## Background
Laboratories that count labelled cells have to move many cultures from test tubes onto filter paper and wash them, quickly and all alike. A start-up wants to offer them a bench-top vacuum cell harvester with 48 channels. It sucks the cells out of a rack of tubes, catches each sample on its own spot of one filter sheet, and rinses tubes and spots with buffer. The first units must reach users soon, and changes are expected after that. Volume is 60 a year.

## Goals
- Harvest 48 tubes at once, 12 x 75 or 13 x 100 mm, in racks of 4 x 12 at 18 mm pitch. Racks stand loose on the bench in front.
- Use glass-fibre sheets of 114 x 311 mm, with no leak between spots. Both hands are free while a sheet is changed.
- Rinse each tube with 3 to 5 mL, started by the operator's wet hand.
- Let the operator harvest, shut off the vacuum, or empty the rinse lines; show the vacuum; let a blocked channel be seen.

## Constraints
- Vacuum of 0.7 bar and buffer at 0.5 bar arrive by hoses of 9.5 mm bore.
- Supply is 230 V through an IEC 60320 C14 inlet, 470 W in all. The instrument switches a separate wash pump of up to 2 A, which must never run against a shut line.
- Anything electrical in the hand stays below 30 V. Half a litre spilled on top must not reach live parts.
- Closed, it fits 400 x 650 mm of bench and 500 mm of height, not counting racks, what dips into them, and mains leads.
- Mass is at most 17 kg. A hand may lean on the closed top with 200 N.
- Wetted parts meet buffered saline daily.
- The maker is an instrument workshop with mills, lathes, router, laser, press brake, printers and wiring benches. It has suppliers for moulding, casting, plating, seals and fittings.

---

## What 48 tubes and one sheet ask for
Four rows of twelve spots at 25.4 mm cover 76.2 x 279.4 mm of the 114 x 311 sheet, which leaves room for a seal round every spot. One full rinse is 48 x 5 = 240 mL. The load cases are 0.7 bar on the collecting chamber, the seal force under the lid, 200 N on the lid, and careless hands on the valve and the open lid.

## Where the block, the valve and the tubes go

| Choice | Taken | Rejected | Why |
|---|---|---|---|
| Reaching the tubes | Needle head hanging on its lines, guided by hand | Head on a column | A column needs the rack in one exact place; racks stand loose |
| Clamping the sheet | Hinged upper block, three draw latches | Loose block with screws | It would have to be put down with 48 lines attached |
| Block material | Clear acrylic, 2.1 kg a half | Aluminium, 4.8 kg a half | 5.4 kg more gives 20.4 kg, and hides a blocked channel |
| Layout | Block on a raised deck | All on one plate | Drain hoses need about 80 mm below the sump anyway (30 of barb, R50 of bend); valve and mains box use that height |
| Vacuum control | Disc valve, 41° each way | Bought three-way ball valve | The ball valve hides its passage and usually swings further; it is the fallback if the disc leaks |

Base and deck are 304 x 456 mm, joined by four 181 mm legs; the deck also has an eave over the plugs behind. Below the deck, box, solenoid valve and elbow take 86 + 38 + 21 = 145 mm.

## Sealing 48 spots under one lid
Each spot has a 16 mm mesh screen in the lower block and a 17 x 1.5 O-ring in the upper. A groove 0.9 deep and a paper gap of 0.4 squeeze the ring about 12% bare, and more on paper. I estimate 1300 N for all 48, still to be tested.

The rings' centre is 66.5 mm from the hinge pin and the latches pull at 133, so they need 1300 x 66.5 / 133 = 650 N, or 217 N each. They are set to 225 N and rated for 900. The hinge takes the other 650 N. Three pairs of adjuster blocks set the squeeze at the rear, and the hook's screw sets it at the front. Six pins locate the sheet with 0.25 mm of play.

The lid opens to 100°, well past its balance. There, heels on the lower adjusters meet the lower hinge leaf 12.9 mm below the pin. The lid's weight and a 20 N push make about 3.4 N m, so 3.4 / 0.0129 = 264 N on three heels. An eccentric nylon roller deadens the knock.

## From sump to valve
All drains fall into one tray, 88 x 292 x 12 mm inside. It holds 308 mL, more than a whole rinse. Its 11 mm floor spans 104 mm between the rims and sees 0.75 x 0.07 x (104/11)² = 4.7 MPa under vacuum. The gauge's standpipe opens 16 mm above the floor, in an air pocket in the block, so filtrate stays out of the line.

The valve's 68 mm disc joins the vacuum to harvest, nothing or purge. PTFE seats slide on it, with O-rings shut in underneath, so the disc's port crosses no rubber. Purge draws leftover buffer back out of the rinse lines.

## A head that must enter 48 tubes together
Each tube gets a 4 mm suction needle and a 3 mm wash needle 5 mm beside it, 8.5 mm across the pair. With their PTFE tips, the suction needles reach 157 mm below the head, which leaves 57 above a 100 mm tube. The wash needle's bevel leads the pair over the rim. A PTFE line runs through each suction needle to the tip, and a silicone sleeve seals it on top. The head is rigid PVC, because epoxy holds on it.

## Buffer, mains and wet hands
A relay feeds the wash pump's outlet and the normally closed solenoid valve together. The button in the head works the relay at an isolated 24 V. The box hangs under the deck. Its top has only blind nuts, blind standoffs and solid studs, and its flanges lap 8 mm over the cover.

The connector wall is flush with the deck's edge and has no lids, so a spill over a plain edge would run down it. The deck therefore runs on as an eave, 70 mm out and 120 wide, with no joint to seal. I allow 60 mm for a straight mains plug, and the pump's sits on an outlet 5 mm proud of the wall, so the eave reaches 70 - 5 - 60 = 5 mm past it, and (120 - 72) / 2 = 24 mm past each side of the box. A groove underneath makes the water drip. The probe's cord passes beside the eave, hangs about 16 mm below its plug and comes up to it from below, so water drips off there too. No clip holds it there, so a pull on the cord can straighten that bend; a clip has to be added.

## Pieces made without tooling
At 60 a year, with changes coming, every piece is cut from stock.

| Pieces | Material | Process and what it asks |
|---|---|---|
| Base, deck, tube comb | Acrylic | Routed from sheet, with a drip groove under the deck's eave; edge holes in a jig |
| Blocks, manifold, wash heads, valve body and rotor, guard bar | Acrylic | Milled, most of them polished; pockets with cutter radii |
| Gauge post | Acrylic | Laser cut |
| Legs, posts, lid stop | PA6 | Turned from 19 mm rod |
| Hinge leaves | Stainless 304 | Laser cut, knuckles curled |
| Needles, stubs, standpipe, hinge pin | Stainless 304 | Drawn stock, cut |
| Adjusters | Aluminium 6061-T6 | Milled |
| Valve handle | Aluminium 7075-T6 | Turned, knurled |
| Valve bridge; switch cover | Acetal | Milled; laser cut |
| Port seats | PTFE | Turned |
| Probe head | PVC | Milled; needle holes reamed in one set-up |
| Box chassis, cover, rating plate | Aluminium 5052-H32 | Laser cut, painted; the box parts folded |
| Gauge spacers; gauge cap | Stainless 303; brass C360 | Turned |
| Relay board | FR4 | Etched, soldered |
| Gasket | Silicone sponge | Cut |

Latches, gauge, solenoid valve, mains parts, screens, O-rings, tube fittings and hose barbs are bought.

## What each moving point needs

| Point | Needs | Has |
|---|---|---|
| Latches | 217 N each | 225 N set, 900 N rated |
| Valve | 2 N m | 14 N at the handle's tip, 140.5 mm out |
| Solenoid plunger | Spring to hold 0.12 N/mm² x 28 mm² = 3.4 N when pump pressure and purge act together | 15 N of coil pull; spring to be confirmed with the supplier |
| Probe | About 12 N of lift (1.2 kg) | The operator's hand |

## Lines and hoses
The 48 suction and 48 rinse lines pass a comb and run in one tied bundle. The suction lines end in the lid and the rinse lines on two heads of 24 stubs. The 9.5 x 14 hoses are laid to R50 or more under vacuum and R42 on the wash side; I expect kinking near R29.

## Building it and changing parts
1. Fit feet and valve to the base, then the legs.
2. Dress the deck with wash heads, wired box and lower block, and screw it on.
3. Add upper block, hinge, latches and gauge.
4. Push on the hoses, fit the probe, tie the lines and set the squeeze on wet paper.

The sump's screws are reached from below through the deck's window. Station O-rings hook out. For shipping, the handle unscrews and latex tubes protect the needles.

## Check against the brief

| Target | Verdict |
|---|---|
| 48 tubes, both sizes | Met on dimensions: 157 mm of reach for 100 mm tubes, and 12 - 8.5 = 3.5 mm left for walls and play in the narrower ones; entry of all 48 pairs to be tested |
| Sheet size | Met: 114.5 x 311.5 mm between the pins |
| No leak between spots | To be tested |
| Both hands free | Missed: the lid stays open by itself only while the probe stands on its tips behind the instrument, and no stay locks it |
| 3 to 5 mL rinse | To be tested for volume and evenness: the dose depends on how long the button is held |
| Harvest, off, purge | Met in the valve's three positions, 41° apart; whether all 48 rinse lines empty once some draw air is to be tested |
| Vacuum shown | Met while harvesting; the gauge reads the collecting chamber, so it does not show the vacuum during purge; the buyer has yet to say whether it must |
| Blockage seen | To be tested: from the side, the two middle rows are seen only past the outer ones |
| 0.7 bar, 0.5 bar, 9.5 mm hoses | Sizes met; tightness to be tested |
| 230 V, C14, 470 W | Met: 10 W own, 460 W pump |
| Pump never against a shut line | Missed in one case: the wiring starts the pump and opens the valve together, but a stuck solenoid is not sensed. The pump's feed must also pass a contact that only the open plunger closes, in a valve bought with such a switch; whether it bears the starting current or needs a second relay has to be worked out |
| Below 30 V in the hand | Met: 24 V |
| Spill | To be tested: the eave ends 5 mm past a mains plug of 60 mm on the pump's outlet, but half a litre has to be poured on, also with the lid open and the probe moved about |
| 400 x 650 x 500 mm | Met, leaving out the probe and its lines over the rack: 304 + 70 = 374 with the eave, which reaches past the probe's plug and cord, 580 with the handle, 430 high |
| 17 kg | Met on an estimate of 15 kg |
| 200 N on the lid | Met: 4.5 MPa in the deck with the hand on a corner, at most 3 x 4.5 = 13.5 at a post's screw hole, against about 70 for acrylic under a short load |
| Saline | To be tested: wetted parts are plastic, rubber or stainless steel, but the 304 needles and stubs and the solenoid's 430 plunger can pit if saline is left in them |
| Early first units | No tooling to wait for, but the stay, the plunger's contact and the cord's clip have to be designed first; delivery times to be confirmed |

Weak spots, all still open:
- The probe has no holder. Left in front, its lines pull the lid shut. A stay must lock the open lid until a hand releases it, or it can fall on fingers at the sheet; the lines' pull has to be measured to size it.
- Acrylic crazes in alcohol, so alcohol rinses are ruled out; I have to ask the buyer whether the laboratories can do without.
- Needles are bonded, so a bent one is hard to replace; whether a spare head will do is a question for the buyer.
- The rinse bundle crosses the guard bar at its end, so only half of it can rest there; the bar must grow by some 20 mm at that end.
- The sump's flat floor keeps a film of filtrate; it needs a fall toward its two outlets.

The model below still lacks the stay, the plunger's contact, the cord's clip, the longer guard bar and the sump's fall. The first three hold up its release, for they guard fingers, the pump and the probe's socket.

design.py (build123d, millimetres) builds the pieces and their assembly, and ends with product, the parts list, where each made piece names the folder of its shop programs. Its other words: bodies: what moves as one, the first standing still; joins: how the copies of a body hold; joints: a tree, each at 0 in the pose drawn; stops: copies that meet at the end of a range; followers: pushed along until they touch; cables: drawn only; order: each copy with the way it comes from, and how far; show: about six seconds of the product at work; in_place: wound, tied or threaded where it sits; yearly: how many are made in a year; spec: the ratings, loads, sizes and flows of such a product; turn: leaves its place by turning; drives: what moves each axis. Part 1 of 4:

FILE: design.py
"""48-channel vacuum cell harvester. The latches face -x, the hinge +x; the vacuum valve stands at the -y end."""
import math

from build123d import *


UP, DOWN = (Align.CENTER, Align.CENTER, Align.MIN), (Align.CENTER, Align.CENTER, Align.MAX)
X, Y, Z = Vector(1, 0, 0), Vector(0, 1, 0), Vector(0, 0, 1)

PIPE, PIPE_SMALL, UNF = 13.157, 9.73, 6.35  # G1/4, G1/8, 1/4-28 UNF; every fitting's thread is sealed with PTFE tape
PITCH = {2: 0.4, 3: 0.5, 4: 0.7, 5: 0.8, 8: 1.25, 10: 1.5, UNF: 0.907, PIPE_SMALL: 0.907, PIPE: 1.337}
CORE = {2: 1.6, 3: 2.5, 4: 3.3, 5: 4.2, 8: 6.8, 10: 8.5, UNF: 5.5, PIPE_SMALL: 8.8, PIPE: 11.8}
CLEAR = {2: 2.4, 3: 3.4, 4: 4.5, 5: 5.5}
PAN = {2: (4, 1.3), 2.9: (5.6, 1.8), 3: (5.6, 1.8), 4: (8, 2.4), 5: (9.5, 3)}  # ISO 1580 heads: across, high
SUNK = {3: 6.3, 4: 9.4, 5: 10.4}  # ISO 2009 heads
NUT = {4: (7, 3.2), 6: (10, 3), 12: (15, 3)}  # across flats, high
WASHER = (5.3, 10, 1)  # ISO 7089 M5: bore, across, thick
PANEL_WASHER = {6: (6.4, 11), 12: (12.4, 18)}  # toothed inside: bore, across
DRILL_POINT, PIN_SPARE = 118, 1.5  # blind holes go so far past their pins
BOND, LEAD_IN = 0.05, 0.3  # room for the adhesive round pins, stubs and needles; chamfer at a bore's mouth

# Stand
PLATE_W, PLATE_L, PLATE_R = 304, 456, 6
EAVE_OUT, EAVE_W, EAVE_R = 70, 120, 6  # the deck runs on over the plugs and carries a spill past them
DRIP_IN, DRIP_W, DRIP_H = 4, 3, 2  # a groove under the eave, where the water drips off
BASE_T, DECK_T, DECK_R = 12.7, 18, 3
FOOT_D, FOOT_H, FOOT_FLOOR = 18, 5, 2.2
FOOT_SPAN = (273, 436)
ROD_D, LEG_L, POST_L = 19, 181, 52
LEG_SPAN, POST_SPAN = (258, 414), (98, 332)
ROD_THREAD = 19
WINDOW_L, WINDOW_R = 306, 7
SPARE_HOLES = [(-33, 191), (33, 191)]  # a second place for the valve
HOLDER_SCREWS, HOLDER_PIN_Y, HOLDER_DEPTH = (-146, -120, 108, 134), -92, 22  # rear edge, for the probe holders
SPARE_SCREW, LINE_HOLE_AT, LINE_HOLE_D = (-131, -143), (51, -171), 4.5  # a fixing point for accessories; the gauge line's way up through the deck
LABEL, LABEL_AT, LABEL_SCREW_IN = (44, 100, 0.5), (-119, -13), 3.5
BASE_Z = FOOT_H
BASE_TOP = BASE_Z + BASE_T
DECK_Z = BASE_TOP + LEG_L
DECK_TOP = DECK_Z + DECK_T

# Filter block
BLOCK_X, BLOCK_W, BLOCK_L, BLOCK_T = -46.5, 127, 370, 38
ROWS, COLUMNS, STATION = 4, 12, 25.4
PAPER_GAP = 0.4  # room for the wet filter sheet
SCREEN_D, SCREEN_T, SCREEN_SEAT, SCREEN_GRIP = 16, 0.8, 0.9, 0.08
MESH_PITCH, MESH_OPEN = 1.8, 1.1  # the weave is drawn as a coarse grid
DRAIN_D, FUNNEL_D, FUNNEL_ANGLE, DRAIN_MOUTH = 4, 11.5, 60, 8
RING_BORE, RING_CORD = 17, 1.5
RING_GRIP, RING_GROOVE_W = 17.4, 2.4  # the groove's inner flank stretches the ring 2.4% and grips it dry; the ring fills 80% of the groove
RING_GROOVE_H = 0.9  # on the bare floor it is squeezed 12%, and 22% on paper, when the 48 rings push with 1300 N
SPREAD_D, SPREAD_H = 13, 0.6  # spreads the sample over its spot
PORT_THREAD = 10.5
FITTING_D, FITTING_H, FITTING_NECK, FITTING_NECK_H, FITTING_THREAD = 10, 11, 7.5, 4, 9
PAPER_W, PAPER_L, PAPER_PLAY = 114, 311, 0.25  # filter sheet 4.5 x 12.25 in; pins on all four sides keep it over the rings
PIN_D, PIN_L, PIN_DEPTH, PIN_ROOM, PIN_ROOM_H = 3, 20, 11, 5.5, 14
FRONT_PIN_Y, REAR_PIN_Y, REAR_PIN_DEPTH = 90, 51, 16  # the rear pair stands low, for the lid swings close over it
PIN_X, PIN_Y = (PAPER_W + PIN_D) / 2 + PAPER_PLAY, (PAPER_L + PIN_D) / 2 + PAPER_PLAY
PAPER_PINS = {PIN_DEPTH: [(-PIN_X, -FRONT_PIN_Y), (-PIN_X, FRONT_PIN_Y), (0, -PIN_Y), (0, PIN_Y)], REAR_PIN_DEPTH: [(PIN_X, -REAR_PIN_Y), (PIN_X, REAR_PIN_Y)]}
CONNECTOR_HOLES = [(-25, 175), (0, 175), (25, 175)]  # for the optional probe connector
GUARD, GUARD_X = (10, 106, 19), 55.5
LOWER_Z = DECK_TOP + POST_L
UPPER_Z = LOWER_Z + BLOCK_T + PAPER_GAP
FRONT, REAR = BLOCK_X - BLOCK_W / 2, BLOCK_X + BLOCK_W / 2

# Collection manifold
TRAY_L, TRAY_T = 312, 23
SUMP_W, SUMP_L, SUMP_H, SUMP_R = 88, 292, 12, 7
GASKET_W, GASKET_L, GASKET_T, GASKET_SEAT, GASKET_PLAY = 103, 305, 1.5, 1, 0.5  # squeezed a third when the tray's rim seats on the block
TRAY_SCREW_PITCH = (112, 94)
TRAY_OUTLETS, TRAY_TAPPING = [(36, -101), (36, 101)], (STATION, -5 * STATION)  # the gauge's tapping lies midway between four drains
STANDPIPE_L, STANDPIPE_OUT, BELL_D, BELL_H = 35, 8, 8, 7  # its pipe ends above the sump's roof, in a pocket of air in the block
TRAY_Z = LOWER_Z - TRAY_T

# Hinge, adjusters and lid stop
HINGE_L, LEAF_W, LEAF_T, LEAF_R = 305, 19, 1.5, 6
KNUCKLES, KNUCKLE_GAP, CURL_R, CURL, LEAF_NOTCH = 24, 0.4, 1.55, 270, 3.5
HINGE_PIN_D = 3
HINGE_SCREWS = [50.8 * (i - 2.5) for i in range(6)]
HINGE_SCREW_Z, LEAF_SLOT, LEAF_SLOT_Z = 12.8, 11, 11
ADJUSTERS = (-102, 0, 102)
ADJUSTER_L, ADJUSTER_W, ADJUSTER_H, ADJUSTER_HOLES = 38, 16, 15, 25.4
ADJUSTER_LOW_Z, ADJUSTER_HIGH_Z = 11, 30.7  # middles above the hinge pin
LEAF_HEAD_ROOM = (11, 3.5)  # behind the leaf, for the heads of the lower adjusters' screws over the whole setting
STOP_L, STOP_THROW, STOP_SCREW, STOP_TURN = 19, 4.5, 2, 6.5  # the nylon roller is turned to meet the lid together with the heels, and deadens the knock
LID_OPEN = 100  # 34 past its balance, the lid lies on the heels of the three lower adjusters, which land on the lower leaf
HEEL_W, HEEL_H = 4, 2.8  # under the outer edge of each lower adjuster
HINGE_X, HINGE_Z = REAR + LEAF_T + CURL_R, UPPER_Z - PAPER_GAP / 2

# Latches: x outward from the block's face is negative, z from the lever's pivot
LATCHES = (-115, 0, 115)
LATCH_W, LATCH_T, LATCH_PIVOT, CHEEK_R, LATCH_FOOT = 26, 1.5, -11.3, 6, -20
LEVER_W, LEVER_T, LEVER_L, RIVET_D = 22.6, 1.2, 55, 4
HOOK_PIVOT, HOOK_PIN_D, HOOK_W, HOOK_T = (-13.3, -6), 2.4, 12, 1.2
STRIKE_W, STRIKE_SEAT, STRIKE_OUT, STRIKE_BITE, STRIKE_RAKE = 18, 42, 4.6, 2.8, 10
LATCH_SCREW_Z, LATCH_SCREW_PITCH, STRIKE_SCREW_Z, STRIKE_SCREW_PITCH = -15, 13, 51.5, 10
LATCH_PIN_D, LEVER_EYE, BRACKET_PIN, THUMB_NOTCH, THUMB_NOTCH_R = 2, (-10.5, 37), (-7.5, -11.5), (-6, 46), 3.5
LATCH_OPEN, HOOK_SWING = 115, 78
LATCH_Z = LOWER_Z + 21

# Gauge
GAUGE_Y, GAUGE_Z, GAUGE_D, GAUGE_DEPTH, GAUGE_SWEEP = -101.6, 403, 42, 22, 270
WORKING_VACUUM = round(0.65 * GAUGE_SWEEP)  # the hand at -0.65 bar
GAUGE_NECK, GAUGE_NECK_R, GAUGE_THREAD, GAUGE_SCREWS = 12, 1.5, 8, [(-5, -14), (5, -14)]  # the neck is square
MAST_T, MAST_TOP_W, MAST_FOOT_W, MAST_OVER, MAST_UNDER = 6, 26, 76, 14, 7.5
SPACER_D, SPACER_L = 11, 30
CAP_AF, CAP_L, CAP_THREAD, CAP_BORE_L, CAP_PORT_Z = 17, 20, 10, 14.5, 13.5
CAP_FACE_D, CAP_CHAMFER, CAP_TURN = 16, 30, 30  # the closed end, the slope of its chamfer, and the droop of its nipple
LINE_D, CLIP_T, CLIP_W, CLIP_REACH = 4, 1.2, 8, 10
GAUGE_CLIP_TURN, MAST_CLIP_TURN = 17, 35  # the lower clip is turned further, so that with the lid open the line runs along the block and not into it
LINE_TIE_AT, LINE_TIE_WAY = (25, -185, 279), (-0.2, 0.8, 0.6)
MAST_X = REAR + LEAF_T + SPACER_L
MAST_DROP = GAUGE_Z - HINGE_Z - HINGE_SCREW_Z
MAST_SCREWS = HINGE_SCREWS[:2]

# Vacuum valve, about the rotor's axis
VALVE_X, VALVE_Y = -36, -211
VALVE_W, VALVE_NEAR, VALVE_FAR, VALVE_T = 105, -35, 41, 19
BRIDGE_FAR, BRIDGE_H, BRIDGE_ROOM_D, BRIDGE_ROOM_H = 16, 42, 69, 22
ROTOR_D, ROTOR_T, ROTOR_LIFT, ROTOR_FLAT = 68, 21.7, 0.2, 32.5
SWING = 41
PORT_R, PORT_D, PORT_MOUTH, WAY_D = 19, 7, 8, 8  # the rotor's port is chamfered to ride over the seats
PORT_SEAT_D, PORT_SEAT_T, PORT_SEAT_PLAY = 16, 2.5, 0.1  # PTFE seats slide on the rotor; the O-rings lie shut in under them and press them up
SEAL_CORD, RIM_SEAL, PORT_SEAL, SEAL_GROOVE_W, SEAL_GROOVE_H = 2, 58, 11, 2.6, 1.35
PIVOT_D, PIVOT_L, PIVOT_DEPTH, PIVOT_PLAY = 8, 20, 12, 0.05
LIMIT_D, LIMIT_L, LIMIT_DEPTH, LIMIT_R, LIMIT_SLOT_W, LIMIT_SLOT_H = 6, 18, 13, 18, 7, 6  # ends the swing together with the handle in its gate
DETENT_R, DETENT_L, DETENT_BALL, DIMPLE_D, DETENT_MOUTH = 28, 16, 4.5, 3.6, 11
BRIDGE_SCREWS = [(x, y) for x in (-46, 46) for y in (-28.5, 0)]
BRIDGE_SINK_D, BRIDGE_SINK_H = 8, 4.5
VALVE_SCREWS = [(-33, 22), (33, 22)]
HANDLE_D, HANDLE_L, HANDLE_THREAD, HANDLE_KNURL, HANDLE_END_R = 12.7, 108, 18, 58, 3
HANDLE_RELIEF_D, HANDLE_RELIEF_L = 8.1, 3
HANDLE_STOWED, HANDLE_CLEAR, HANDLE_OUT = (53, -15), 45, 70
PORT_X, PORT_Y = PORT_R * math.sin(math.radians(SWING)), PORT_R * math.cos(math.radians(SWING))
BRIDGE_Z = BASE_TOP + VALVE_T
ROTOR_Z = BRIDGE_Z + ROTOR_LIFT
BALL_OUT = DIMPLE_D / 2 - DETENT_BALL / 2 * (math.sqrt(2) - 1) + BRIDGE_ROOM_H - ROTOR_T - ROTOR_LIFT

# Hoses and their nylon fittings: 3/8 in bore, G1/4 ports
HOSE_BORE, HOSE_D, HOSE_GRIP = 9.5, 14, 21
BARB_ROOT, BARB_CREST = 9.8, 10.5
BARB_BORE, BARB_REACH, BARB_THREAD, BARB_AF, BARB_HEX, BRANCH_Z = 7, 30, 9, 17, 6, 15
PIPE_DEPTH = 11
Y_ANGLE = 45
NIPPLE_L, NIPPLE_THREAD = 11, 4

# Wash heads
WASH_X, WASH_Y = 115, (69, 146)
WASH_W, WASH_T, WASH_BOSS_D, WASH_BOSS_H, WASH_STUDS = 70, 12, 52, 3, 51
WASH_ROOM_D, WASH_ROOM_H, NUT_ROOM_D, NUT_ROOM_H = 49, 2.5, 9, 3.6
WASH_SEAL, WASH_CORD, WASH_GROOVE_W, WASH_GROOVE_H = 53, 2.5, 3.3, 2
STUBS, STUB_CIRCLE, STUB_L = 24, 45, 25

# Solenoid box: x from its middle, z down from its top
BOX_L, BOX_W, BOX_H, BOX_T, BOX_R, BOX_FLANGE = 102, 72, 86, 1.5, 1.5, 14
BOX_SCREW_IN, BOX_PILOT, COVER_PLAY, COVER_IN, COVER_LAP = 9, 2.4, 0.1, 3.2, 8  # the top's flanges lap over the cover and shed a spill
SEAL_LAP = 1.5  # sealant closes the four top corners and their mitres, and laps so far over the sheet inside
BOX_HANGERS = [(-28, -12.5), (-28, 12.5)]
INLET_AT, INLET_CUT, INLET_FLANGE = (-14, -25), (27.5, 20), (31, 24, 3)  # IEC 60320 C14
SOCKET_AT, SOCKET_D, SOCKET_SCREWS = (17.5, -26), 18, 26
OUTLET_AT, OUTLET_D, OUTLET_SCREWS = (0, -63.5), 30, 45
OUTLET_FACE, OUTLET_PIN_D, OUTLET_RIVETS = 5, 4.5, 20
OUTLET_SLOT_R, OUTLET_SLOT_W, OUTLET_SLOTS = 7, 2.4, [(55, 50), (235, 70)]  # curved slots, keyed by their lengths: first angle, arc
FUSE_AT, FUSE_D, TOGGLE_AT, TOGGLE_D, TOGGLE_TILT = (23, -70), 12, (23, -47), 6, 12.5
FUSE_FLAT, TOGGLE_FLAT, KEY_PLAY = 11, 5.4, 0.25  # across the flat on top of each bush; D-shaped holes keep them from turning
SOLENOID_X, SOLENOID_BODY, SOLENOID_SCREWS, SOLENOID_NOTCH = -28, (38, 50, 20), (28, 40), (9, 3)
SOLENOID_PORT_Z, SOLENOID_REACH, SOLENOID_DROP, SOLENOID_RING = -15, 33, 38, (22, 12)
COIL_D, COIL_H, PLUNGER_D, PLUNGER_L, SEAT_Z, STROKE = 30, 34, 10, 28, -12, 2.5
CLINCH = {3: (4.2, 6.3, 1.5), 4: (5.4, 7.9, 2)}  # shank, body, high
CLINCH_SINK = 0.9
BLIND_NUT_D, BLIND_NUT_L, BLIND_NUT_THREAD, STANDOFF_THREAD = 6.3, 9.5, 8.5, 8  # nuts and standoffs in the top are closed, so no spill gets in
EARTH_TOP, LUG_T, LUG_L, LOCK_T = [(36, -2), (20, 6)], 0.8, 20, 0.5  # one stud for the supply's earth alone, one for the bonds
EARTH_COVER = (18, -19)
BOARD, BOARD_X, BOARD_HOLES, BOARD_DROP = (56, 58, 1.6), -18, (48, 50), 16  # isolates the button
TERMINAL_X, TERMINAL_PITCH, TERMINALS = 22, 5.08, {"J3": 15, "J1": 2.5, "J2": -15}
WIRE_D, SHEATHED_D = 1.6, 2.4  # mains and earth leads; the two 24 V leads have a second sheath, rated for mains
TAG, INLET_TAG, SHRINK_WALL, SHRINK_OVER = (0.8, 3, 5), (0.8, 6.3, 8), 0.5, 5  # heat-shrink covers each tag on the mains side and holds its lead a second time
BOOT_BORE, BOOT_WALL, BOOT_GRIP, BOOT_L, BOOT_END = 17, 1.3, 7.5, 17, 2  # stretched 6% over the probe socket, it shuts in the 24 V tags
LOOM = [(3, -22, -40), (-28, -26, -41), (-43, -26, -57), (-28, -26, -73), (3, -22, -76)]  # the slack of the mains leads to the cover: a tied loop on the side away from the 24 V
BOX_X = PLATE_W / 2 - BOX_L / 2
COVER_W, COVER_H = BOX_W - 2 * (BOX_T + COVER_PLAY), BOX_H - BOX_FLANGE + COVER_LAP

# Probe: from the tip of its first needle, z along the needles
PROBE_AT, PROBE_LEAN, PROBE_YAW = (-358, -163), 9, 17.5
PROBE_LIFT, PROBE_DIP, PROBE_CARRY = 130, 75, 70
PROBE_PIVOT, PROBE_SWING = (-10, 23), 150  # takes it to its place on the bench behind the stand
NEEDLE_PITCH, NEEDLE_REACH = 18, 157  # rack for 12 x 75 and 13 x 100 test tubes
HEAD_W, HEAD_L, HEAD_T, HEAD_R, LUG_W, LUG_OUT = 76, 236, 25, 2, 26, 36
BUTTON_OUT, BUTTON_BUSH, BUTTON_TRAVEL = 21, 6, 1.5
SWITCH_ROOM_D, SWITCH_ROOF, SWITCH_COVER_T = 18, 3, 3
COVER_SCREWS = [(8.5, -32), (-8.5, -6)]  # from the head's end
CORD_D, CORD_Z = 5, 7
RELIEF_X, RELIEF_W, RELIEF_T, RELIEF_HEAD = 6.3, 2.5, 1, (4.5, 3.3, 4.5)  # a tie inside the switch room takes the cord's pull
NEEDLE_D, NEEDLE_WALL, JET_D, JET_WALL, JET_AHEAD, JET_SHORT, JET_UP = 4, 0.25, 3, 0.3, 5, 15, 12
JET_BEVEL = 60  # the point lies beside the suction needle, and the slope leads the pair in over a test tube's rim
PTFE_D, PTFE_BORE, PTFE_TIP, PVC_D, PVC_GRIP = 3.2, 1.8, 4, 3.6, 8
NEEDLE_UP, SLEEVE_UP, SLEEVE_L = 6, 1, 12  # a sleeve joins each suction needle's top to its PTFE line, seals it, and keeps the tip's setting by friction
SLEEVE_BORE, SLEEVE_D, SLEEVE_BITE = 2.5, 3.5, 0.1  # silicone tube as sold; stretched, it leaves 0.6 to the wash line
LATEX, LATEX_WALL, LATEX_L, LATEX_START, LATEX_Z = (14.4, 21), 2.5, 236, -20, (47, 28, 36)
COMB, COMB_SLOT, COMB_PITCH, COMB_BACK = (63, 104, 7), 4, 13.4, 6
COMB_ROD_IN, COMB_ROD_HOLE = 4.5, 3.7
COMB_AT, COMB_TILT, COMB_YAW = (-371, -64, 282), 20, 20
HEAD_TOP = NEEDLE_REACH + HEAD_T

# The tied bundles: middles of the ties, from the probe to the wash heads
TIE_W, TIE_T, TIE_HEAD = 4.8, 1.3, (7.9, 5.6, 8)
GATHER = [(-324, -55, 332), (-290, -45, 355)]
MAIN_TIES = [(-248, -36, 370), (-225, -29, 377), (-200, -21, 384), (-175, -13, 391)]
SUCTION_TIE = (-136, -8, 386)
WASH_RISE = (-140, 3, 406)
WASH_TIES = [(-106, 17, 411), (-78, 27, 410), (-52, 35, 406), (-26, 42, 399), (-2, 50, 390), (21, 57, 379), (41, 62, 362), (56, 67, 343), (68, 73, 324)]
BRANCH_TIES = [[(80, 67, 302), (89, 66, 286), (98, 66, 270)], [(80, 92, 308), (88, 103, 294), (94, 114, 281), (100, 126, 268)]]
MAIN_D, SUCTION_D, WASH_D, BRANCH_D = 41, 27, 30.5, 22.5


def grid(x_pitch, y_pitch, nx=2, ny=2):
    return [((i - (nx - 1) / 2) * x_pitch, (j - (ny - 1) / 2) * y_pitch) for i in range(nx) for j in range(ny)]


def polar(r, angle):
    return r * math.cos(math.radians(angle)), r * math.sin(math.radians(angle))


def at(point, axis=Z, across=None):
    """A place whose z points along axis, and its x along across."""
    axis = Vector(axis).normalized()
    across = Vector(across) if across else (X if abs(axis.X) < 0.9 else Y)
    return Location(Plane(origin=point, z_dir=axis, x_dir=across - axis * across.dot(axis)))


STATIONS = grid(STATION, STATION, ROWS, COLUMNS)
NEEDLES = grid(NEEDLE_PITCH, NEEDLE_PITCH, ROWS, COLUMNS)
PIN_PLACES = [point for points in PAPER_PINS.values() for point in points]
TRAY_SCREWS = grid(*TRAY_SCREW_PITCH, 2, 4)
LABEL_SCREWS = grid(LABEL[0] - 2 * LABEL_SCREW_IN, LABEL[1] - 2 * LABEL_SCREW_IN)
STUB_HOLES = [polar(STUB_CIRCLE / 2, (i + 0.5) * 360 / STUBS) for i in range(STUBS)]
WASH_SCREWS = [(WASH_X + x, middle + y) for middle in WASH_Y for x, y in grid(WASH_STUDS, WASH_STUDS)]
ADJUSTER_SCREWS = [y + side * ADJUSTER_HOLES / 2 for y in ADJUSTERS for side in (-1, 1)]
LATCH_SCREWS = [y + side * LATCH_SCREW_PITCH / 2 for y in LATCHES for side in (-1, 1)]
STRIKE_SCREWS = [y + side * STRIKE_SCREW_PITCH / 2 for y in LATCHES for side in (-1, 1)]
DIMPLES = [polar(DETENT_R, side + turn) for side in (0, 180) for turn in (-SWING, 0, SWING)]
LIMIT_ARC = SWING - math.degrees((LIMIT_SLOT_W - LIMIT_D) / 2 / LIMIT_R)
DEPTH = {"foot": BASE_T, "label": 7, "tray": 13.5, "leaf": 16, "adjuster": 15.5, "latch": 12, "strike": 10, "guard": 12.5, "connector": 9, "valve": 13.5, "cover": 8.5}


def outline(points, plane=Plane.XY):
    with BuildSketch(plane) as sketch:
        turning = sum(a[0] * b[1] - a[1] * b[0] for a, b in zip(points, [*points[1:], points[0]]))
        Polygon(*(points if turning > 0 else points[::-1]), align=None)
    return sketch.sketch


def half_section(*points):
    """Radius and height of a turned shape."""
    return outline(points, Plane.XZ)


def point_length(d):
    return d / 2 / math.tan(math.radians(DRILL_POINT / 2))


def drill_depth(d, depth):
    return depth + 3 * PITCH[d]


def drilled(d, depth):
    """A blind hole down from the current places, ending in the drill's point."""
    with BuildPart(mode=Mode.PRIVATE) as hole:
        revolve(half_section((0, 0), (d / 2, 0), (d / 2, -depth), (0, -depth - point_length(d))), Axis.Z)
    return hole.part


def tapped(d, depth):
    """A blind tapped hole, drilled three pitches deeper than its thread."""
    r, floor = CORE[d] / 2, drill_depth(d, depth)
    with BuildPart(mode=Mode.PRIVATE) as hole:
        revolve(half_section((0, 0), (d / 2, 0), (d / 2, -depth), (r, -depth), (r, -floor), (0, -floor - point_length(2 * r))), Axis.Z)
    return hole.part


def sunk(d, depth, tapped_through=False):
    """A hole for a countersunk screw."""
    r = (d if tapped_through else CLEAR[d]) / 2
    with BuildPart(mode=Mode.PRIVATE) as hole:
        revolve(half_section((0, 0), (SUNK[d] / 2, 0), (r, r - SUNK[d] / 2), (r, -depth), (0, -depth)), Axis.Z)
    return hole.part


def plain(d, depth):
    with BuildPart(mode=Mode.PRIVATE) as hole:
        Cylinder(d / 2, depth, align=DOWN)
    return hole.part


def eased(d, depth):
    """A through hole with a lead-in at both mouths."""
    r = d / 2
    with BuildPart(mode=Mode.PRIVATE) as hole:
        revolve(half_section((0, 0), (r + LEAD_IN, 0), (r, -LEAD_IN), (r, LEAD_IN - depth), (r + LEAD_IN, -depth), (0, -depth)), Axis.Z)
    return hole.part


def groove(bore, cord, width, depth):
    with BuildPart(mode=Mode.PRIVATE) as ring:
        r = (bore + cord) / 2
        revolve(half_section((r - width / 2, 0), (r + width / 2, 0), (r + width / 2, -depth), (r - width / 2, -depth)), Axis.Z)
    return ring.part


def holes(shape, points, axis=Z):
    """Cuts a hole at each point of a face that looks along axis."""
    add([at(p, axis) * shape for p in points], mode=Mode.SUBTRACT)


def level(points, z, shift=(0, 0)):
    return [(x + shift[0], y + shift[1], z) for x, y in points]


# ---------------------------------------------------------------- stand
def make_base():
    with BuildPart() as base:
        with BuildSketch():
            RectangleRounded(PLATE_W, PLATE_L, PLATE_R)
        extrude(amount=BASE_T)
        holes(sunk(5, BASE_T), level(grid(*LEG_SPAN) + SPARE_HOLES, 0) + level(VALVE_SCREWS, 0, (VALVE_X, VALVE_Y)), -Z)
        holes(plain(4, BASE_T), level(grid(*FOOT_SPAN), 0), -Z)
        holes(tapped(2, DEPTH["label"]), level(LABEL_SCREWS, BASE_T, LABEL_AT))
    return base.part


def make_deck():
    with BuildPart() as deck:
        with BuildSketch() as sketch:
            RectangleRounded(PLATE_W, PLATE_L, DECK_R)
            with Locations((PLATE_W / 2, 0)):
                RectangleRounded(2 * EAVE_OUT, EAVE_W, EAVE_R)
            for side in (-1, 1):
                fillet(sketch.vertices().sort_by_distance((PLATE_W / 2, side * EAVE_W / 2))[0], EAVE_R)
            with Locations((BLOCK_X, 0)):
                RectangleRounded(BLOCK_W, WINDOW_L, WINDOW_R, mode=Mode.SUBTRACT)
        extrude(amount=DECK_T)
        with BuildSketch():
            with Locations(((PLATE_W + EAVE_OUT) / 2, 0)):
                RectangleRounded(EAVE_OUT - 2 * DRIP_IN, EAVE_W - 2 * DRIP_IN, EAVE_R)
                RectangleRounded(EAVE_OUT - 2 * (DRIP_IN + DRIP_W), EAVE_W - 2 * (DRIP_IN + DRIP_W), EAVE_R - DRIP_W, mode=Mode.SUBTRACT)
        extrude(amount=DRIP_H, mode=Mode.SUBTRACT)
        holes(sunk(5, DECK_T), level(grid(*LEG_SPAN), DECK_T))
        holes(plain(CLEAR[5], DECK_T), level(grid(*POST_SPAN), 0, (BLOCK_X, 0)), -Z)
        holes(sunk(4, DECK_T), level(WASH_SCREWS, 0), -Z)
        holes(sunk(4, DECK_T), level(BOX_HANGERS, DECK_T, (BOX_X, 0)))
        holes(sunk(4, DECK_T, tapped_through=True), [(*SPARE_SCREW, DECK_T)])
        holes(plain(LINE_HOLE_D, DECK_T), [(*LINE_HOLE_AT, DECK_T)])
        holes(plain(PIPE, DECK_T), [(WASH_X, y, DECK_T) for y in WASH_Y])
        holes(tapped(5, HOLDER_DEPTH), [(PLATE_W / 2, y, DECK_T / 2) for y in HOLDER_SCREWS], X)
        holes(drilled(CLEAR[4], HOLDER_DEPTH), [(PLATE_W / 2, HOLDER_PIN_Y, DECK_T / 2)], X)
    return deck.part


def pillar(length):
    with BuildPart() as rod:
        Cylinder(ROD_D / 2, length, align=UP)
        chamfer(rod.edges().filter_by(GeomType.CIRCLE), 0.5)
        holes(tapped(5, ROD_THREAD), [(0, 0, length)])
        holes(tapped(5, ROD_THREAD), [(0, 0, 0)], -Z)
    return rod.part


def make_leg():
    return pillar(LEG_L)


def make_post():
    return pillar(POST_L)


def make_foot():
    with BuildPart() as foot:
        revolve(half_section((2.1, 0), (FOOT_D / 2, 0), (FOOT_D / 2 - 1, -FOOT_H), (4.3, -FOOT_H), (4.3, -FOOT_FLOOR), (2.1, -FOOT_FLOOR)), Axis.Z)
    return foot.part


def make_rating_plate():
    with BuildPart() as plate:
        with BuildSketch():
            Rectangle(*LABEL[:2])
            with Locations(*LABEL_SCREWS):
                Circle(CLEAR[2] / 2, mode=Mode.SUBTRACT)
        extrude(amount=LABEL[2])
    return plate.part


# ---------------------------------------------------------------- filter block
def funnel_depth():
    return (FUNNEL_D - DRAIN_D) / 2 / math.tan(math.radians(FUNNEL_ANGLE / 2))


def make_lower_block():
    r, seat = DRAIN_D / 2, BLOCK_T - SCREEN_SEAT
    with BuildPart() as station:
        revolve(half_section((0, 0), (DRAIN_MOUTH / 2, 0), (r, DRAIN_MOUTH / 2 - r), (r, seat - funnel_depth()), (FUNNEL_D / 2, seat), (SCREEN_D / 2, seat), (SCREEN_D / 2, BLOCK_T), (0, BLOCK_T)), Axis.Z)
    with BuildPart() as block:
        Box(BLOCK_W, BLOCK_L, BLOCK_T, align=UP)
        holes(station.part, level(STATIONS, 0))
        for depth, points in PAPER_PINS.items():
            holes(drilled(PIN_D + BOND, depth + PIN_SPARE), level(points, BLOCK_T))
        holes(drilled(BELL_D, BELL_H), level([TRAY_TAPPING], 0), -Z)
        holes(tapped(5, ROD_THREAD), level(grid(*POST_SPAN), 0), -Z)
        holes(tapped(4, DEPTH["tray"]), level(TRAY_SCREWS, 0), -Z)
        holes(tapped(5, DEPTH["leaf"]), [(BLOCK_W / 2, y, HINGE_Z - HINGE_SCREW_Z - LOWER_Z) for y in HINGE_SCREWS], X)
        holes(tapped(4, DEPTH["latch"]), [(-BLOCK_W / 2, y, LATCH_Z + LATCH_SCREW_Z - LOWER_Z) for y in LATCH_SCREWS], -X)
    return block.part


def make_upper_block():
    r, port = DRAIN_D / 2, BLOCK_T - drill_depth(UNF, PORT_THREAD)
    with BuildPart() as station:
        revolve(half_section((0, 0), (SPREAD_D / 2, 0), (SPREAD_D / 2, SPREAD_H), (r, SPREAD_H), (r, port - point_length(CORE[UNF] - DRAIN_D)), (CORE[UNF] / 2, port),
                             (CORE[UNF] / 2, BLOCK_T - PORT_THREAD), (UNF / 2, BLOCK_T - PORT_THREAD), (UNF / 2, BLOCK_T), (0, BLOCK_T)), Axis.Z)
    with BuildPart() as block:
        Box(BLOCK_W, BLOCK_L, BLOCK_T, align=UP)
        holes(station.part, level(STATIONS, 0))
        holes(groove(RING_GRIP, RING_GROOVE_W, RING_GROOVE_W, RING_GROOVE_H), level(STATIONS, 0), -Z)
        holes(drilled(PIN_ROOM, PIN_ROOM_H), level(PIN_PLACES, 0), -Z)
        holes(tapped(3, DEPTH["connector"]), level(CONNECTOR_HOLES, BLOCK_T))
        holes(tapped(4, DEPTH["guard"]), [(GUARD_X, 0, BLOCK_T)])
        holes(tapped(5, DEPTH["leaf"]), [(BLOCK_W / 2, y, HINGE_Z + HINGE_SCREW_Z - UPPER_Z) for y in HINGE_SCREWS], X)
        holes(tapped(5, DEPTH["adjuster"]), [(BLOCK_W / 2, y, HINGE_Z + ADJUSTER_HIGH_Z - UPPER_Z) for y in ADJUSTER_SCREWS], X)
        holes(plain(*LEAF_HEAD_ROOM), [(BLOCK_W / 2, y, HINGE_Z + ADJUSTER_LOW_Z - UPPER_Z) for y in ADJUSTER_SCREWS], X)
        holes(tapped(3, DEPTH["strike"]), [(-BLOCK_W / 2, y, LATCH_Z + STRIKE_SCREW_Z - UPPER_Z) for y in STRIKE_SCREWS], -X)
    return block.part


def make_screen():
    with BuildPart() as screen:
        with BuildSketch():
            Circle((SCREEN_D + SCREEN_GRIP) / 2)
            with Locations(*[p for p in grid(MESH_PITCH, MESH_PITCH, 8, 8) if math.hypot(*p) < SCREEN_D / 2 - 1.2]):
                Rectangle(MESH_OPEN, MESH_OPEN, mode=Mode.SUBTRACT)
        extrude(amount=SCREEN_T)
    return screen.part


def o_ring(bore, cord):
    with BuildPart() as ring:
        Torus((bore + cord) / 2, cord / 2)
    return ring.part


def make_inlet_fitting():
    with BuildPart() as fitting:
        top = FITTING_NECK_H + FITTING_H
        revolve(half_section((PTFE_D / 2, -FITTING_THREAD), (UNF / 2, -FITTING_THREAD), (UNF / 2, 0), (FITTING_NECK / 2, 0), (FITTING_NECK / 2, FITTING_NECK_H),
                             (FITTING_D / 2, FITTING_NECK_H), (FITTING_D / 2, top - 0.5), (FITTING_D / 2 - 0.5, top), (PTFE_D / 2, top)), Axis.Z)
    return fitting.part


def make_guard_bar():
    with BuildPart() as bar:
        Box(*GUARD, align=UP)
        holes(sunk(4, GUARD[2]), [(0, 0, GUARD[2])])
    return bar.part


def make_manifold():
    with BuildPart() as tray:
        Box(BLOCK_W, TRAY_L, TRAY_T, align=UP)
        with BuildSketch(Plane.XY.offset(TRAY_T)):
            RectangleRounded(SUMP_W, SUMP_L, SUMP_R)
        extrude(amount=-SUMP_H, mode=Mode.SUBTRACT)
        with BuildSketch(Plane.XY.offset(TRAY_T)):
            RectangleRounded(GASKET_W + 2 * GASKET_PLAY, GASKET_L + 2 * GASKET_PLAY, SUMP_R)
        extrude(amount=-GASKET_SEAT, mode=Mode.SUBTRACT)
        holes(plain(CLEAR[4], TRAY_T), level(TRAY_SCREWS, TRAY_T))
        holes(plain(PIPE, TRAY_T), level(TRAY_OUTLETS, TRAY_T))
        holes(plain(JET_D + BOND, TRAY_T), level([TRAY_TAPPING], TRAY_T))
    return tray.part


def make_standpipe():
    return tube(JET_D, JET_WALL, STANDPIPE_L)


def make_gasket():
    with BuildPart() as gasket:
        with BuildSketch():
            RectangleRounded(GASKET_W, GASKET_L, SUMP_R)
            RectangleRounded(SUMP_W, SUMP_L, SUMP_R, mode=Mode.SUBTRACT)
        extrude(amount=GASKET_T)
    return gasket.part


# ---------------------------------------------------------------- hinge
def knuckle_middles():
    return [(i + 0.5) * HINGE_L / KNUCKLES - HINGE_L / 2 for i in range(0, KNUCKLES, 2)]


KNUCKLE_L = HINGE_L / KNUCKLES - KNUCKLE_GAP


def leaf_blank():
    """The pin lies along y; the leaf hangs toward -z, and its back looks to -x."""
    outer = CURL_R + LEAF_T
    with BuildPart() as leaf:
        with BuildSketch(Plane.YZ.offset(-outer)) as flat:
            with Locations((0, -(LEAF_W + LEAF_NOTCH) / 2)):
                Rectangle(HINGE_L - KNUCKLE_GAP, LEAF_W - LEAF_NOTCH)
            fillet(flat.vertices().group_by(Axis.Y)[0], LEAF_R)
            with Locations(*[(y, -LEAF_NOTCH / 2) for y in knuckle_middles()]):
                Rectangle(KNUCKLE_L, LEAF_NOTCH)
        extrude(amount=LEAF_T)
        with BuildSketch():
            with Locations(*[(-CURL_R - LEAF_T / 2, y) for y in knuckle_middles()]):
                Rectangle(LEAF_T, KNUCKLE_L)
        revolve(axis=Axis.Y, revolution_arc=CURL)
    return leaf.part


def make_lower_leaf():
    with BuildPart() as leaf:
        add(leaf_blank())
        holes(plain(CLEAR[5], LEAF_T), [(-CURL_R, y, -HINGE_SCREW_Z) for y in HINGE_SCREWS], X)
    return leaf.part


def make_upper_leaf():
    with BuildPart() as leaf:
        add(leaf_blank())
        with BuildSketch(Plane.YZ.offset(-CURL_R)):
            with Locations(*[(y, -LEAF_SLOT_Z) for y in HINGE_SCREWS]):
                SlotOverall(LEAF_SLOT, CLEAR[5], rotation=90)
        extrude(amount=-LEAF_T, mode=Mode.SUBTRACT)
        holes(plain(CLEAR[4], LEAF_T), [(-CURL_R, y, -ADJUSTER_LOW_Z) for y in ADJUSTER_SCREWS], X)
    return leaf.part


def make_hinge_pin():
    with BuildPart() as pin:
        Cylinder(HINGE_PIN_D / 2, HINGE_L)
    return pin.part


def adjuster(width, side_hole, upright_hole):
    """Its outer face lies on z = 0; y is upright on the block."""
    with BuildPart() as block:
        Box(ADJUSTER_L, ADJUSTER_H, width, align=DOWN)
        holes(plain(side_hole, width), level(grid(ADJUSTER_HOLES, 0, 2, 1), 0))
        holes(plain(upright_hole, ADJUSTER_H), [(0, ADJUSTER_H / 2, -ADJUSTER_W / 2)], Y)
    return block.part


def make_upper_adjuster():
    return adjuster(ADJUSTER_W, CLEAR[5], CLEAR[4])


def make_lower_adjuster():
    with BuildPart() as block:
        add(adjuster(ADJUSTER_W - LEAF_T, CLEAR[4], 4))
        with Locations((0, -(ADJUSTER_H + HEEL_H) / 2, 0)):
            Box(ADJUSTER_L, HEEL_H, HEEL_W, align=DOWN)
    return block.part


def make_lid_stop():
    with BuildPart() as stop:
        Cylinder(ROD_D / 2, STOP_L, align=UP)
        chamfer(stop.edges().filter_by(GeomType.CIRCLE), 0.3)
        holes(plain(CLEAR[5], STOP_L), [(STOP_THROW, 0, STOP_L)])
    return stop.part


# ---------------------------------------------------------------- latches
def make_latch_bracket():
    side = Plane.XZ.offset(-LATCH_W / 2)
    with BuildPart() as bracket:
        with BuildSketch(side):
            add(outline([(0, LATCH_FOOT), (0, CHEEK_R), (LATCH_PIVOT, CHEEK_R), (LATCH_PIVOT - CHEEK_R, 0), (LATCH_PIVOT - CHEEK_R, -CHEEK_R), (-LATCH_T, LATCH_FOOT)]))
            with Locations((LATCH_PIVOT, 0)):
                Circle(CHEEK_R)
        extrude(amount=LATCH_W)
        with Locations((-LATCH_T, 0, 0)):
            Box(30, LATCH_W - 2 * LATCH_T, 60, align=(Align.MAX, Align.CENTER, Align.CENTER), mode=Mode.SUBTRACT)
        with Locations(*[at((LATCH_PIVOT, s * LATCH_W / 2, 0), Y * s) for s in (-1, 1)]):
            Cylinder(RIVET_D, 1, align=UP)  # the rivets on which the lever turns
            Cylinder(RIVET_D / 2, LATCH_T + LEVER_T + 0.6, align=DOWN)
        with Locations(*[at((BRACKET_PIN[0], s * LATCH_W / 2, BRACKET_PIN[1]), Y * s) for s in (-1, 1)]):
            Cylinder(LATCH_PIN_D / 2, 0.5, align=UP)  # the ends of the spring's pin
        holes(plain(CLEAR[4], LATCH_T), [(-LATCH_T, s * LATCH_SCREW_PITCH / 2, LATCH_SCREW_Z) for s in (-1, 1)], -X)
    return bracket.part


def make_latch_lever():
    back = [(-15.8, 2), (-13.6, LEVER_L - 10), (-14.6, LEVER_L)]  # it flares at the thumb
    inner = [(x + LEVER_T, z) for x, z in back]
    with BuildPart() as lever:
        with BuildSketch(Plane.XZ.offset(-LEVER_W / 2)):
            add(outline([*back, (-9.5, LEVER_L), (-8, LEVER_L - 6), (-4, 8), (-7, -2), (HOOK_PIVOT[0] + 2, HOOK_PIVOT[1] - 1.5), (HOOK_PIVOT[0] - 2.3, HOOK_PIVOT[1])]))
            with Locations(HOOK_PIVOT):
                Circle(2.8)
            with Locations((LATCH_PIVOT, 0)):
                Circle(RIVET_D / 2 + 0.05, mode=Mode.SUBTRACT)
            with Locations(LEVER_EYE):
                Circle(LATCH_PIN_D / 2, mode=Mode.SUBTRACT)
            with Locations(THUMB_NOTCH):
                Circle(THUMB_NOTCH_R, mode=Mode.SUBTRACT)
        extrude(amount=LEVER_W)
        extrude(outline([*inner, (0, LEVER_L), (0, -12), (-20, -12), (-20, 2)], Plane.XZ), LEVER_W / 2 - LEVER_T, both=True, mode=Mode.SUBTRACT)
        with Locations(at((HOOK_PIVOT[0], 0, HOOK_PIVOT[1]), Y)):
            Cylinder(HOOK_PIN_D / 2, LEVER_W - LEVER_T)
    return lever.part


def seat(inward):
    """A point of the strike's raked seat, so far in from its edge."""
    return inward - STRIKE_OUT, STRIKE_SEAT - inward * math.tan(math.radians(STRIKE_RAKE))


def make_latch_hook():
    x, z = HOOK_PIVOT
    nose, top = seat(STRIKE_BITE), STRIKE_SEAT + 1.6
    with BuildPart() as hook:
        with BuildSketch(Plane.XZ):
            add(outline([(x + 0.4, z), (x + 0.4 + HOOK_T, z), (-STRIKE_OUT, STRIKE_SEAT - 3), seat(0), nose, (nose[0], top), (-STRIKE_OUT - HOOK_T, top), (-STRIKE_OUT - HOOK_T, STRIKE_SEAT - 3)]))
            with Locations(HOOK_PIVOT):
                Circle(HOOK_PIN_D / 2 + HOOK_T)
                Circle(HOOK_PIN_D / 2 + 0.05, mode=Mode.SUBTRACT)
        extrude(amount=HOOK_W / 2, both=True)
    return hook.part


def make_strike():
    top, foot = STRIKE_SCREW_Z + 3.5, STRIKE_SEAT - 5
    with BuildPart() as strike:
        extrude(outline([(0, top), (-HOOK_T, top), seat(STRIKE_OUT - HOOK_T), seat(0), (-STRIKE_OUT, foot + 2), (-HOOK_T, foot - 3), (0, foot - 3)], Plane.XZ), STRIKE_W / 2, both=True)
        holes(plain(CLEAR[3], HOOK_T), [(-HOOK_T, s * STRIKE_SCREW_PITCH / 2, STRIKE_SCREW_Z) for s in (-1, 1)], -X)
    return strike.part


# ---------------------------------------------------------------- gauge
def mast_outline():
    """About the gauge's axis: corners and their radii."""
    foot = -MAST_DROP - MAST_UNDER
    return [(-MAST_FOOT_W / 2, foot, 7), (MAST_FOOT_W / 2, foot, 7), (MAST_TOP_W / 2, MAST_OVER, 3), (-MAST_TOP_W / 2, MAST_OVER, 3)]


MAST_HOLES, MAST_WINDOW = [(y - GAUGE_Y, -MAST_DROP, CLEAR[5]) for y in MAST_SCREWS], (GAUGE_NECK + 0.5, GAUGE_NECK + 0.5, GAUGE_NECK_R)


def make_gauge_post():
    corners = mast_outline()
    with BuildPart() as mast:
        with BuildSketch() as sketch:
            Polygon(*[c[:2] for c in corners], align=None)
            fillet(sketch.vertices().group_by(Axis.Y)[0], corners[0][2])
            fillet(sketch.vertices().group_by(Axis.Y)[-1], corners[2][2])
            RectangleRounded(*MAST_WINDOW, mode=Mode.SUBTRACT)
            for x, y, d in MAST_HOLES:
                with Locations((x, y)):
                    Circle(d / 2, mode=Mode.SUBTRACT)
        extrude(amount=MAST_T)
        holes(plain(CLEAR[3], MAST_T), level(GAUGE_SCREWS, MAST_T))
    return mast.part


def make_gauge_spacer():
    with BuildPart() as spacer:
        Cylinder(SPACER_D / 2, SPACER_L, align=UP)
        chamfer(spacer.edges().filter_by(GeomType.CIRCLE), 0.3)
        Hole(CLEAR[5] / 2)
    return spacer.part


def make_gauge_cap():
    with BuildPart() as cap:
        with BuildSketch():
            RegularPolygon(CAP_AF / 2, 6, major_radius=False)
        extrude(amount=CAP_L)
        drop = (CAP_AF - CAP_FACE_D / 2) * math.tan(math.radians(CAP_CHAMFER))
        revolve(half_section((CAP_FACE_D / 2, CAP_L), (CAP_AF, CAP_L), (CAP_AF, CAP_L - drop)), Axis.Z, mode=Mode.SUBTRACT)
        holes(drilled(CORE[PIPE_SMALL], CAP_BORE_L), [(0, 0, 0)], -Z)
        holes(plain(PIPE_SMALL, CAP_THREAD), [(0, 0, 0)], -Z)
        holes(plain(5, CAP_AF / 2 - 1), [(0, CAP_AF / 2, CAP_PORT_Z)], Y)
    return cap.part


def make_gauge_case():
    """The back lies on z = 0, the dial looks to -z."""
    r = GAUGE_D / 2
    with BuildPart() as case:
        revolve(half_section((0, 0), (r - 2, 0), (r - 0.6, -1.4), (r - 0.6, 6 - GAUGE_DEPTH), (r, 6 - GAUGE_DEPTH), (r, 0.8 - GAUGE_DEPTH), (r - 0.8, -GAUGE_DEPTH), (r - 2.8, -GAUGE_DEPTH), (r - 2.8, 0.5 - GAUGE_DEPTH), (r - 1.95, 0.5 - GAUGE_DEPTH), (r - 1.95, 1.5 - GAUGE_DEPTH),
                             (r - 2.5, 1.5 - GAUGE_DEPTH), (r - 2.5, 5 - GAUGE_DEPTH), (0, 5 - GAUGE_DEPTH)), Axis.Z)
        with BuildSketch():
            RectangleRounded(GAUGE_NECK, GAUGE_NECK, GAUGE_NECK_R)
        extrude(amount=MAST_T - 0.5)
        Cylinder(PIPE_SMALL / 2, MAST_T + GAUGE_THREAD, align=UP)
        holes(plain(2, MAST_T + GAUGE_THREAD + 4), [(0, 0, MAST_T + GAUGE_THREAD)])
        holes(plain(3, 8), level(GAUGE_SCREWS, 0))
    return case.part


def make_gauge_dial():
    with BuildPart() as dial:
        with BuildSketch(Plane.XY.offset(5 - GAUGE_DEPTH)):
            Circle(GAUGE_D / 2 - 2.6)
            Circle(1, mode=Mode.SUBTRACT)
            with PolarLocations(GAUGE_D * 0.37, 11, -45, GAUGE_SWEEP, endpoint=True):
                Rectangle(3, 0.5, mode=Mode.SUBTRACT)  # a tick every 0.1 bar
        extrude(amount=-0.5)
    return dial.part


def make_gauge_pointer():
    with BuildPart() as pointer:
        with BuildSketch(Plane.XY.offset(4.2 - GAUGE_DEPTH)):
            Circle(2)
            Polygon((-1, -5), (1, -5), (0.2, 15), (-0.2, 15), align=None, rotation=GAUGE_SWEEP / 2)
        extrude(amount=-0.5)
        with Locations((0, 0, 4.2 - GAUGE_DEPTH)):
            Cylinder(0.95, 0.8, align=UP)
    return pointer.part

def make_gauge_glass():
    with BuildPart() as glass:
        with Locations((0, 0, 0.5 - GAUGE_DEPTH)):
            Cylinder(GAUGE_D / 2 - 2, 1, align=UP)
    return glass.part


def p_clip(screw):
    """Its screw stands on the origin; the line runs along y, toward -x of it."""
    r = LINE_D / 2 + CLIP_T
    with BuildPart() as clip:
        with BuildSketch(Plane.XZ):
            with Locations((-CLIP_REACH, r)):
                Circle(r)
            add(outline([(-CLIP_REACH, 0), (CLIP_W / 2 + 0.5, 0), (CLIP_W / 2 + 0.5, 2 * CLIP_T), (-CLIP_REACH, 2 * CLIP_T)]))
            with Locations((-CLIP_REACH, r)):
                Circle(LINE_D / 2, mode=Mode.SUBTRACT)
        extrude(amount=CLIP_W / 2, both=True)
        holes(plain(screw + 0.3, 2 * CLIP_T), [(0, 0, 2 * CLIP_T)])
    return clip.part


def make_nipple():
    with BuildPart() as nipple:
        revolve(half_section((0, -NIPPLE_THREAD), (2.5, -NIPPLE_THREAD), (2.5, 0), (1.3, 0), (1.3, 6), (1.7, 6), (1.2, NIPPLE_L), (0, NIPPLE_L)), Axis.Z)
        with BuildSketch():
            RegularPolygon(3.5, 6, major_radius=False)
        extrude(amount=3)
        Hole(0.8)
    return nipple.part


# ---------------------------------------------------------------- vacuum valve
PORTS = [(-PORT_X, PORT_Y), (PORT_X, PORT_Y)]  # purge, harvest
VALVE_MOUTHS = [(x, VALVE_FAR, VALVE_T / 2) for x, y in PORTS]
PORT_DEPTH, WAY_DEPTH = VALVE_T / 2 + 1, round(VALVE_FAR - PORT_Y + 2)


def make_valve_body():
    with BuildPart() as body:
        with Locations((0, (VALVE_NEAR + VALVE_FAR) / 2)):
            Box(VALVE_W, VALVE_FAR - VALVE_NEAR, VALVE_T, align=UP)
        holes(groove(RIM_SEAL, SEAL_CORD, SEAL_GROOVE_W, SEAL_GROOVE_H), [(0, 0, VALVE_T)])
        holes(plain(PORT_SEAT_D, PORT_SEAT_T), level(PORTS, VALVE_T))
        holes(groove(PORT_SEAL, SEAL_CORD, SEAL_GROOVE_W, SEAL_GROOVE_H), level(PORTS, VALVE_T - PORT_SEAT_T))
        holes(drilled(PORT_D, PORT_DEPTH), level(PORTS, VALVE_T))
        holes(drilled(PIVOT_D + BOND, PIVOT_DEPTH + PIN_SPARE), [(0, 0, VALVE_T)])
        holes(plain(4, VALVE_T), level(BRIDGE_SCREWS, VALVE_T))
        holes(tapped(5, DEPTH["valve"]), level(VALVE_SCREWS, 0), -Z)
        holes(drilled(WAY_D, WAY_DEPTH), VALVE_MOUTHS, Y)
        holes(tapped(PIPE, PIPE_DEPTH), VALVE_MOUTHS, Y)
    return body.part


def make_port_seat():
    with BuildPart() as ring:
        Cylinder((PORT_SEAT_D - PORT_SEAT_PLAY) / 2, PORT_SEAT_T, align=UP)
        Hole(PORT_D / 2)
        chamfer(ring.edges().filter_by(GeomType.CIRCLE), LEAD_IN)
    return ring.part


ROTOR_HANDLE_THREAD = HANDLE_THREAD + 1


def make_rotor():
    with BuildPart() as rotor:
        with BuildSketch():
            Circle(ROTOR_D / 2)
            Rectangle(ROTOR_D, 2 * ROTOR_FLAT, mode=Mode.INTERSECT)  # seats for barb and handle
        extrude(amount=ROTOR_T)
        holes(drilled(PIVOT_D + PIVOT_PLAY, PIVOT_L - PIVOT_DEPTH + PIN_SPARE), [(0, 0, 0)], -Z)
        holes(drilled(PORT_D, ROTOR_T / 2), [(0, PORT_R, 0)], -Z)
        with Locations((0, PORT_R, 0)):
            Cone(PORT_MOUTH / 2, 0, PORT_MOUTH / 2, align=UP, mode=Mode.SUBTRACT)
        holes(tapped(PIPE, PIPE_DEPTH), [(0, ROTOR_FLAT, ROTOR_T / 2)], Y)
        holes(tapped(10, ROTOR_HANDLE_THREAD), [(0, -ROTOR_FLAT, ROTOR_T / 2)], -Y)
        holes(drilled(LIMIT_D + BOND, LIMIT_DEPTH + PIN_SPARE), [(LIMIT_R, 0, ROTOR_T)])
        with Locations(*level(DIMPLES, ROTOR_T)):
            Cone(0, DIMPLE_D / 2, DIMPLE_D / 2, align=DOWN, mode=Mode.SUBTRACT)
    return rotor.part


def gate_outline():
    """The opening in which the handle swings, from the rotor's axis out through the bridge's face; its flanks stop the handle."""
    offset, slope, far = HANDLE_D / 2 / math.cos(math.radians(SWING)), math.tan(math.radians(SWING)), 12 - VALVE_NEAR
    return [(-offset, 0), (-offset - far * slope, -far), (offset + far * slope, -far), (offset, 0)]


def make_bridge():
    with BuildPart() as bridge:
        with Locations((0, (VALVE_NEAR + BRIDGE_FAR) / 2)):
            Box(VALVE_W, BRIDGE_FAR - VALVE_NEAR, BRIDGE_H, align=UP)
        with BuildSketch():
            Circle(BRIDGE_ROOM_D / 2)
            add(outline(gate_outline()))
        extrude(amount=BRIDGE_ROOM_H, mode=Mode.SUBTRACT)
        with BuildSketch(Plane.XY.offset(BRIDGE_ROOM_H)):
            with BuildLine(mode=Mode.PRIVATE) as arc:
                CenterArc((0, 0), LIMIT_R, -LIMIT_ARC, 2 * LIMIT_ARC)
            SlotArc(arc.wire(), LIMIT_SLOT_W)
        extrude(amount=LIMIT_SLOT_H, dir=Z, mode=Mode.SUBTRACT)
        with Locations(*level(BRIDGE_SCREWS, BRIDGE_H)):
            CounterBoreHole(CLEAR[4] / 2, BRIDGE_SINK_D / 2, BRIDGE_SINK_H)
        with Locations(*level(grid(2 * DETENT_R, 0, 2, 1), BRIDGE_H)):
            CounterBoreHole(4, DETENT_MOUTH / 2, BRIDGE_H - BRIDGE_ROOM_H - DETENT_L, BRIDGE_H - BRIDGE_ROOM_H)
    return bridge.part


def make_handle():
    """The shoulder lies on z = 0, the M10 thread points to +z."""
    r, relief = HANDLE_D / 2, HANDLE_RELIEF_D / 2
    with BuildPart() as handle:
        revolve(half_section((0, -HANDLE_L), (r, -HANDLE_L), (r, 0), (relief, 0), (relief, HANDLE_RELIEF_L), (5, HANDLE_RELIEF_L), (5, HANDLE_THREAD - 1), (4, HANDLE_THREAD), (0, HANDLE_THREAD)), Axis.Z)
        fillet(handle.edges().filter_by(GeomType.CIRCLE).group_by(Axis.Z)[0], HANDLE_END_R)
    return handle.part


def make_detent_body():
    """The nose lies on z = 0 and looks to +z."""
    with BuildPart() as body:
        Cylinder(4, DETENT_L, align=DOWN)
        chamfer(body.edges().filter_by(GeomType.CIRCLE), 0.6)
        Cylinder(DETENT_BALL / 2 + 0.03, 0.6 * DETENT_L, align=DOWN, mode=Mode.SUBTRACT)
        with Locations((0, 0, -DETENT_L)):
            Box(10, 1.2, 3, mode=Mode.SUBTRACT)
    return body.part


def make_detent_ball():
    with BuildPart() as ball:
        with Locations((0, 0, BALL_OUT - DETENT_BALL / 2)):
            Sphere(DETENT_BALL / 2)
    return ball.part


# ---------------------------------------------------------------- hose fittings and hoses
def tail():
    """A barbed tail along z, from the origin to its reach."""
    root, crest = BARB_ROOT / 2, BARB_CREST / 2
    teeth = [p for z in (15, 10, 5) for p in ((root, BARB_REACH - z), (crest, BARB_REACH - z))]
    with BuildPart(mode=Mode.PRIVATE) as barbs:
        revolve(half_section((0, 0), (root, 0), *teeth, (root - 0.3, BARB_REACH), (0, BARB_REACH)), Axis.Z)
    return barbs.part


def fitting(branches, height):
    """The hexagon's underside lies on z = 0 and the thread points to -z; tails leave the point at that height."""
    with BuildPart() as body:
        Cylinder(PIPE / 2, BARB_THREAD, align=DOWN)
        with BuildSketch():
            RegularPolygon(BARB_AF / 2, 6, major_radius=False)
        extrude(amount=BARB_HEX)
        if height:
            Cylinder(6, height + 6, align=UP)
        add([at((0, 0, height), way) * tail() for way in branches])
        holes(plain(BARB_BORE + 0.4, BARB_THREAD + height + 3.9), [(0, 0, -BARB_THREAD)], -Z)
        for way in branches:
            holes(plain(BARB_BORE, BARB_REACH), [Z * height + way * BARB_REACH], way)
    return body.part


def make_barb():
    return fitting([Z], 0)


def make_elbow():
    return fitting([X], BRANCH_Z)


def make_tee():
    return fitting([X, -X], BRANCH_Z)


Y_WAYS = [Z, *[Vector(s * math.sin(math.radians(Y_ANGLE)), 0, -math.cos(math.radians(Y_ANGLE))) for s in (-1, 1)]]


def make_y_piece():
    with BuildPart() as y:
        Box(11, 11, 11)
        add([at((0, 0, 0), way, Y) * tail() for way in Y_WAYS])
        Box(7.6, 7.6, 7.6, mode=Mode.SUBTRACT)
        for way in Y_WAYS:
            holes(plain(BARB_BORE, BARB_REACH - 2), [way * BARB_REACH], way)
    return y.part


def tip(place, way=Z, height=0):
    """The end of a tail, and the way it points."""
    return (place * Pos(Z * height + way * BARB_REACH)).position, (place * Pos(way)).position - place.position


def hose(start, lead, between, trail, end):
    """It leaves each tail in line with it; lead, trail and the points between are the corners of the polygon that it rounds."""
    (a, out), (b, back) = start, end
    with BuildPart() as tube:
        with BuildLine() as path:
            Line(a - out * HOSE_GRIP, a)
            Bezier(a, a + out * lead, *between, b + back * trail, b)
            Line(b, b - back * HOSE_GRIP)
        with BuildSketch(Plane(origin=a - out * HOSE_GRIP, z_dir=out)):
            Circle(HOSE_D / 2)
            Circle(HOSE_BORE / 2, mode=Mode.SUBTRACT)
        sweep(path=path.wire())
    return tube.part


VALVE = Pos(VALVE_X, VALVE_Y, BASE_TOP)
ROTOR = Pos(VALVE_X, VALVE_Y, ROTOR_Z)
BOX = Pos(BOX_X, 0, DECK_Z)
SOLENOID = BOX * Pos(SOLENOID_X, 0, -BOX_H)
TRAY_BARBS = [at(p, -Z) for p in level(TRAY_OUTLETS, TRAY_Z, (BLOCK_X, 0))]
WASH_BARBS = [at((WASH_X, y, DECK_Z), -Z) for y in WASH_Y]
HARVEST_BARB = VALVE * at((PORT_X, VALVE_FAR, VALVE_T / 2), Y, X)
PURGE_ELBOW = VALVE * at((-PORT_X, VALVE_FAR, VALVE_T / 2), Y, -X)
VACUUM_BARB = ROTOR * at((0, ROTOR_FLAT, ROTOR_T / 2), Y, X)
WASH_ELBOW = SOLENOID * at((0, 0, -SOLENOID_DROP), -Z, X)
WASH_TEE = SOLENOID * at((-SOLENOID_REACH, 0, SOLENOID_PORT_Z), -X, Y)
DRAIN_Y = at((-72, 0, 142), (-2, 0, -1), Y)
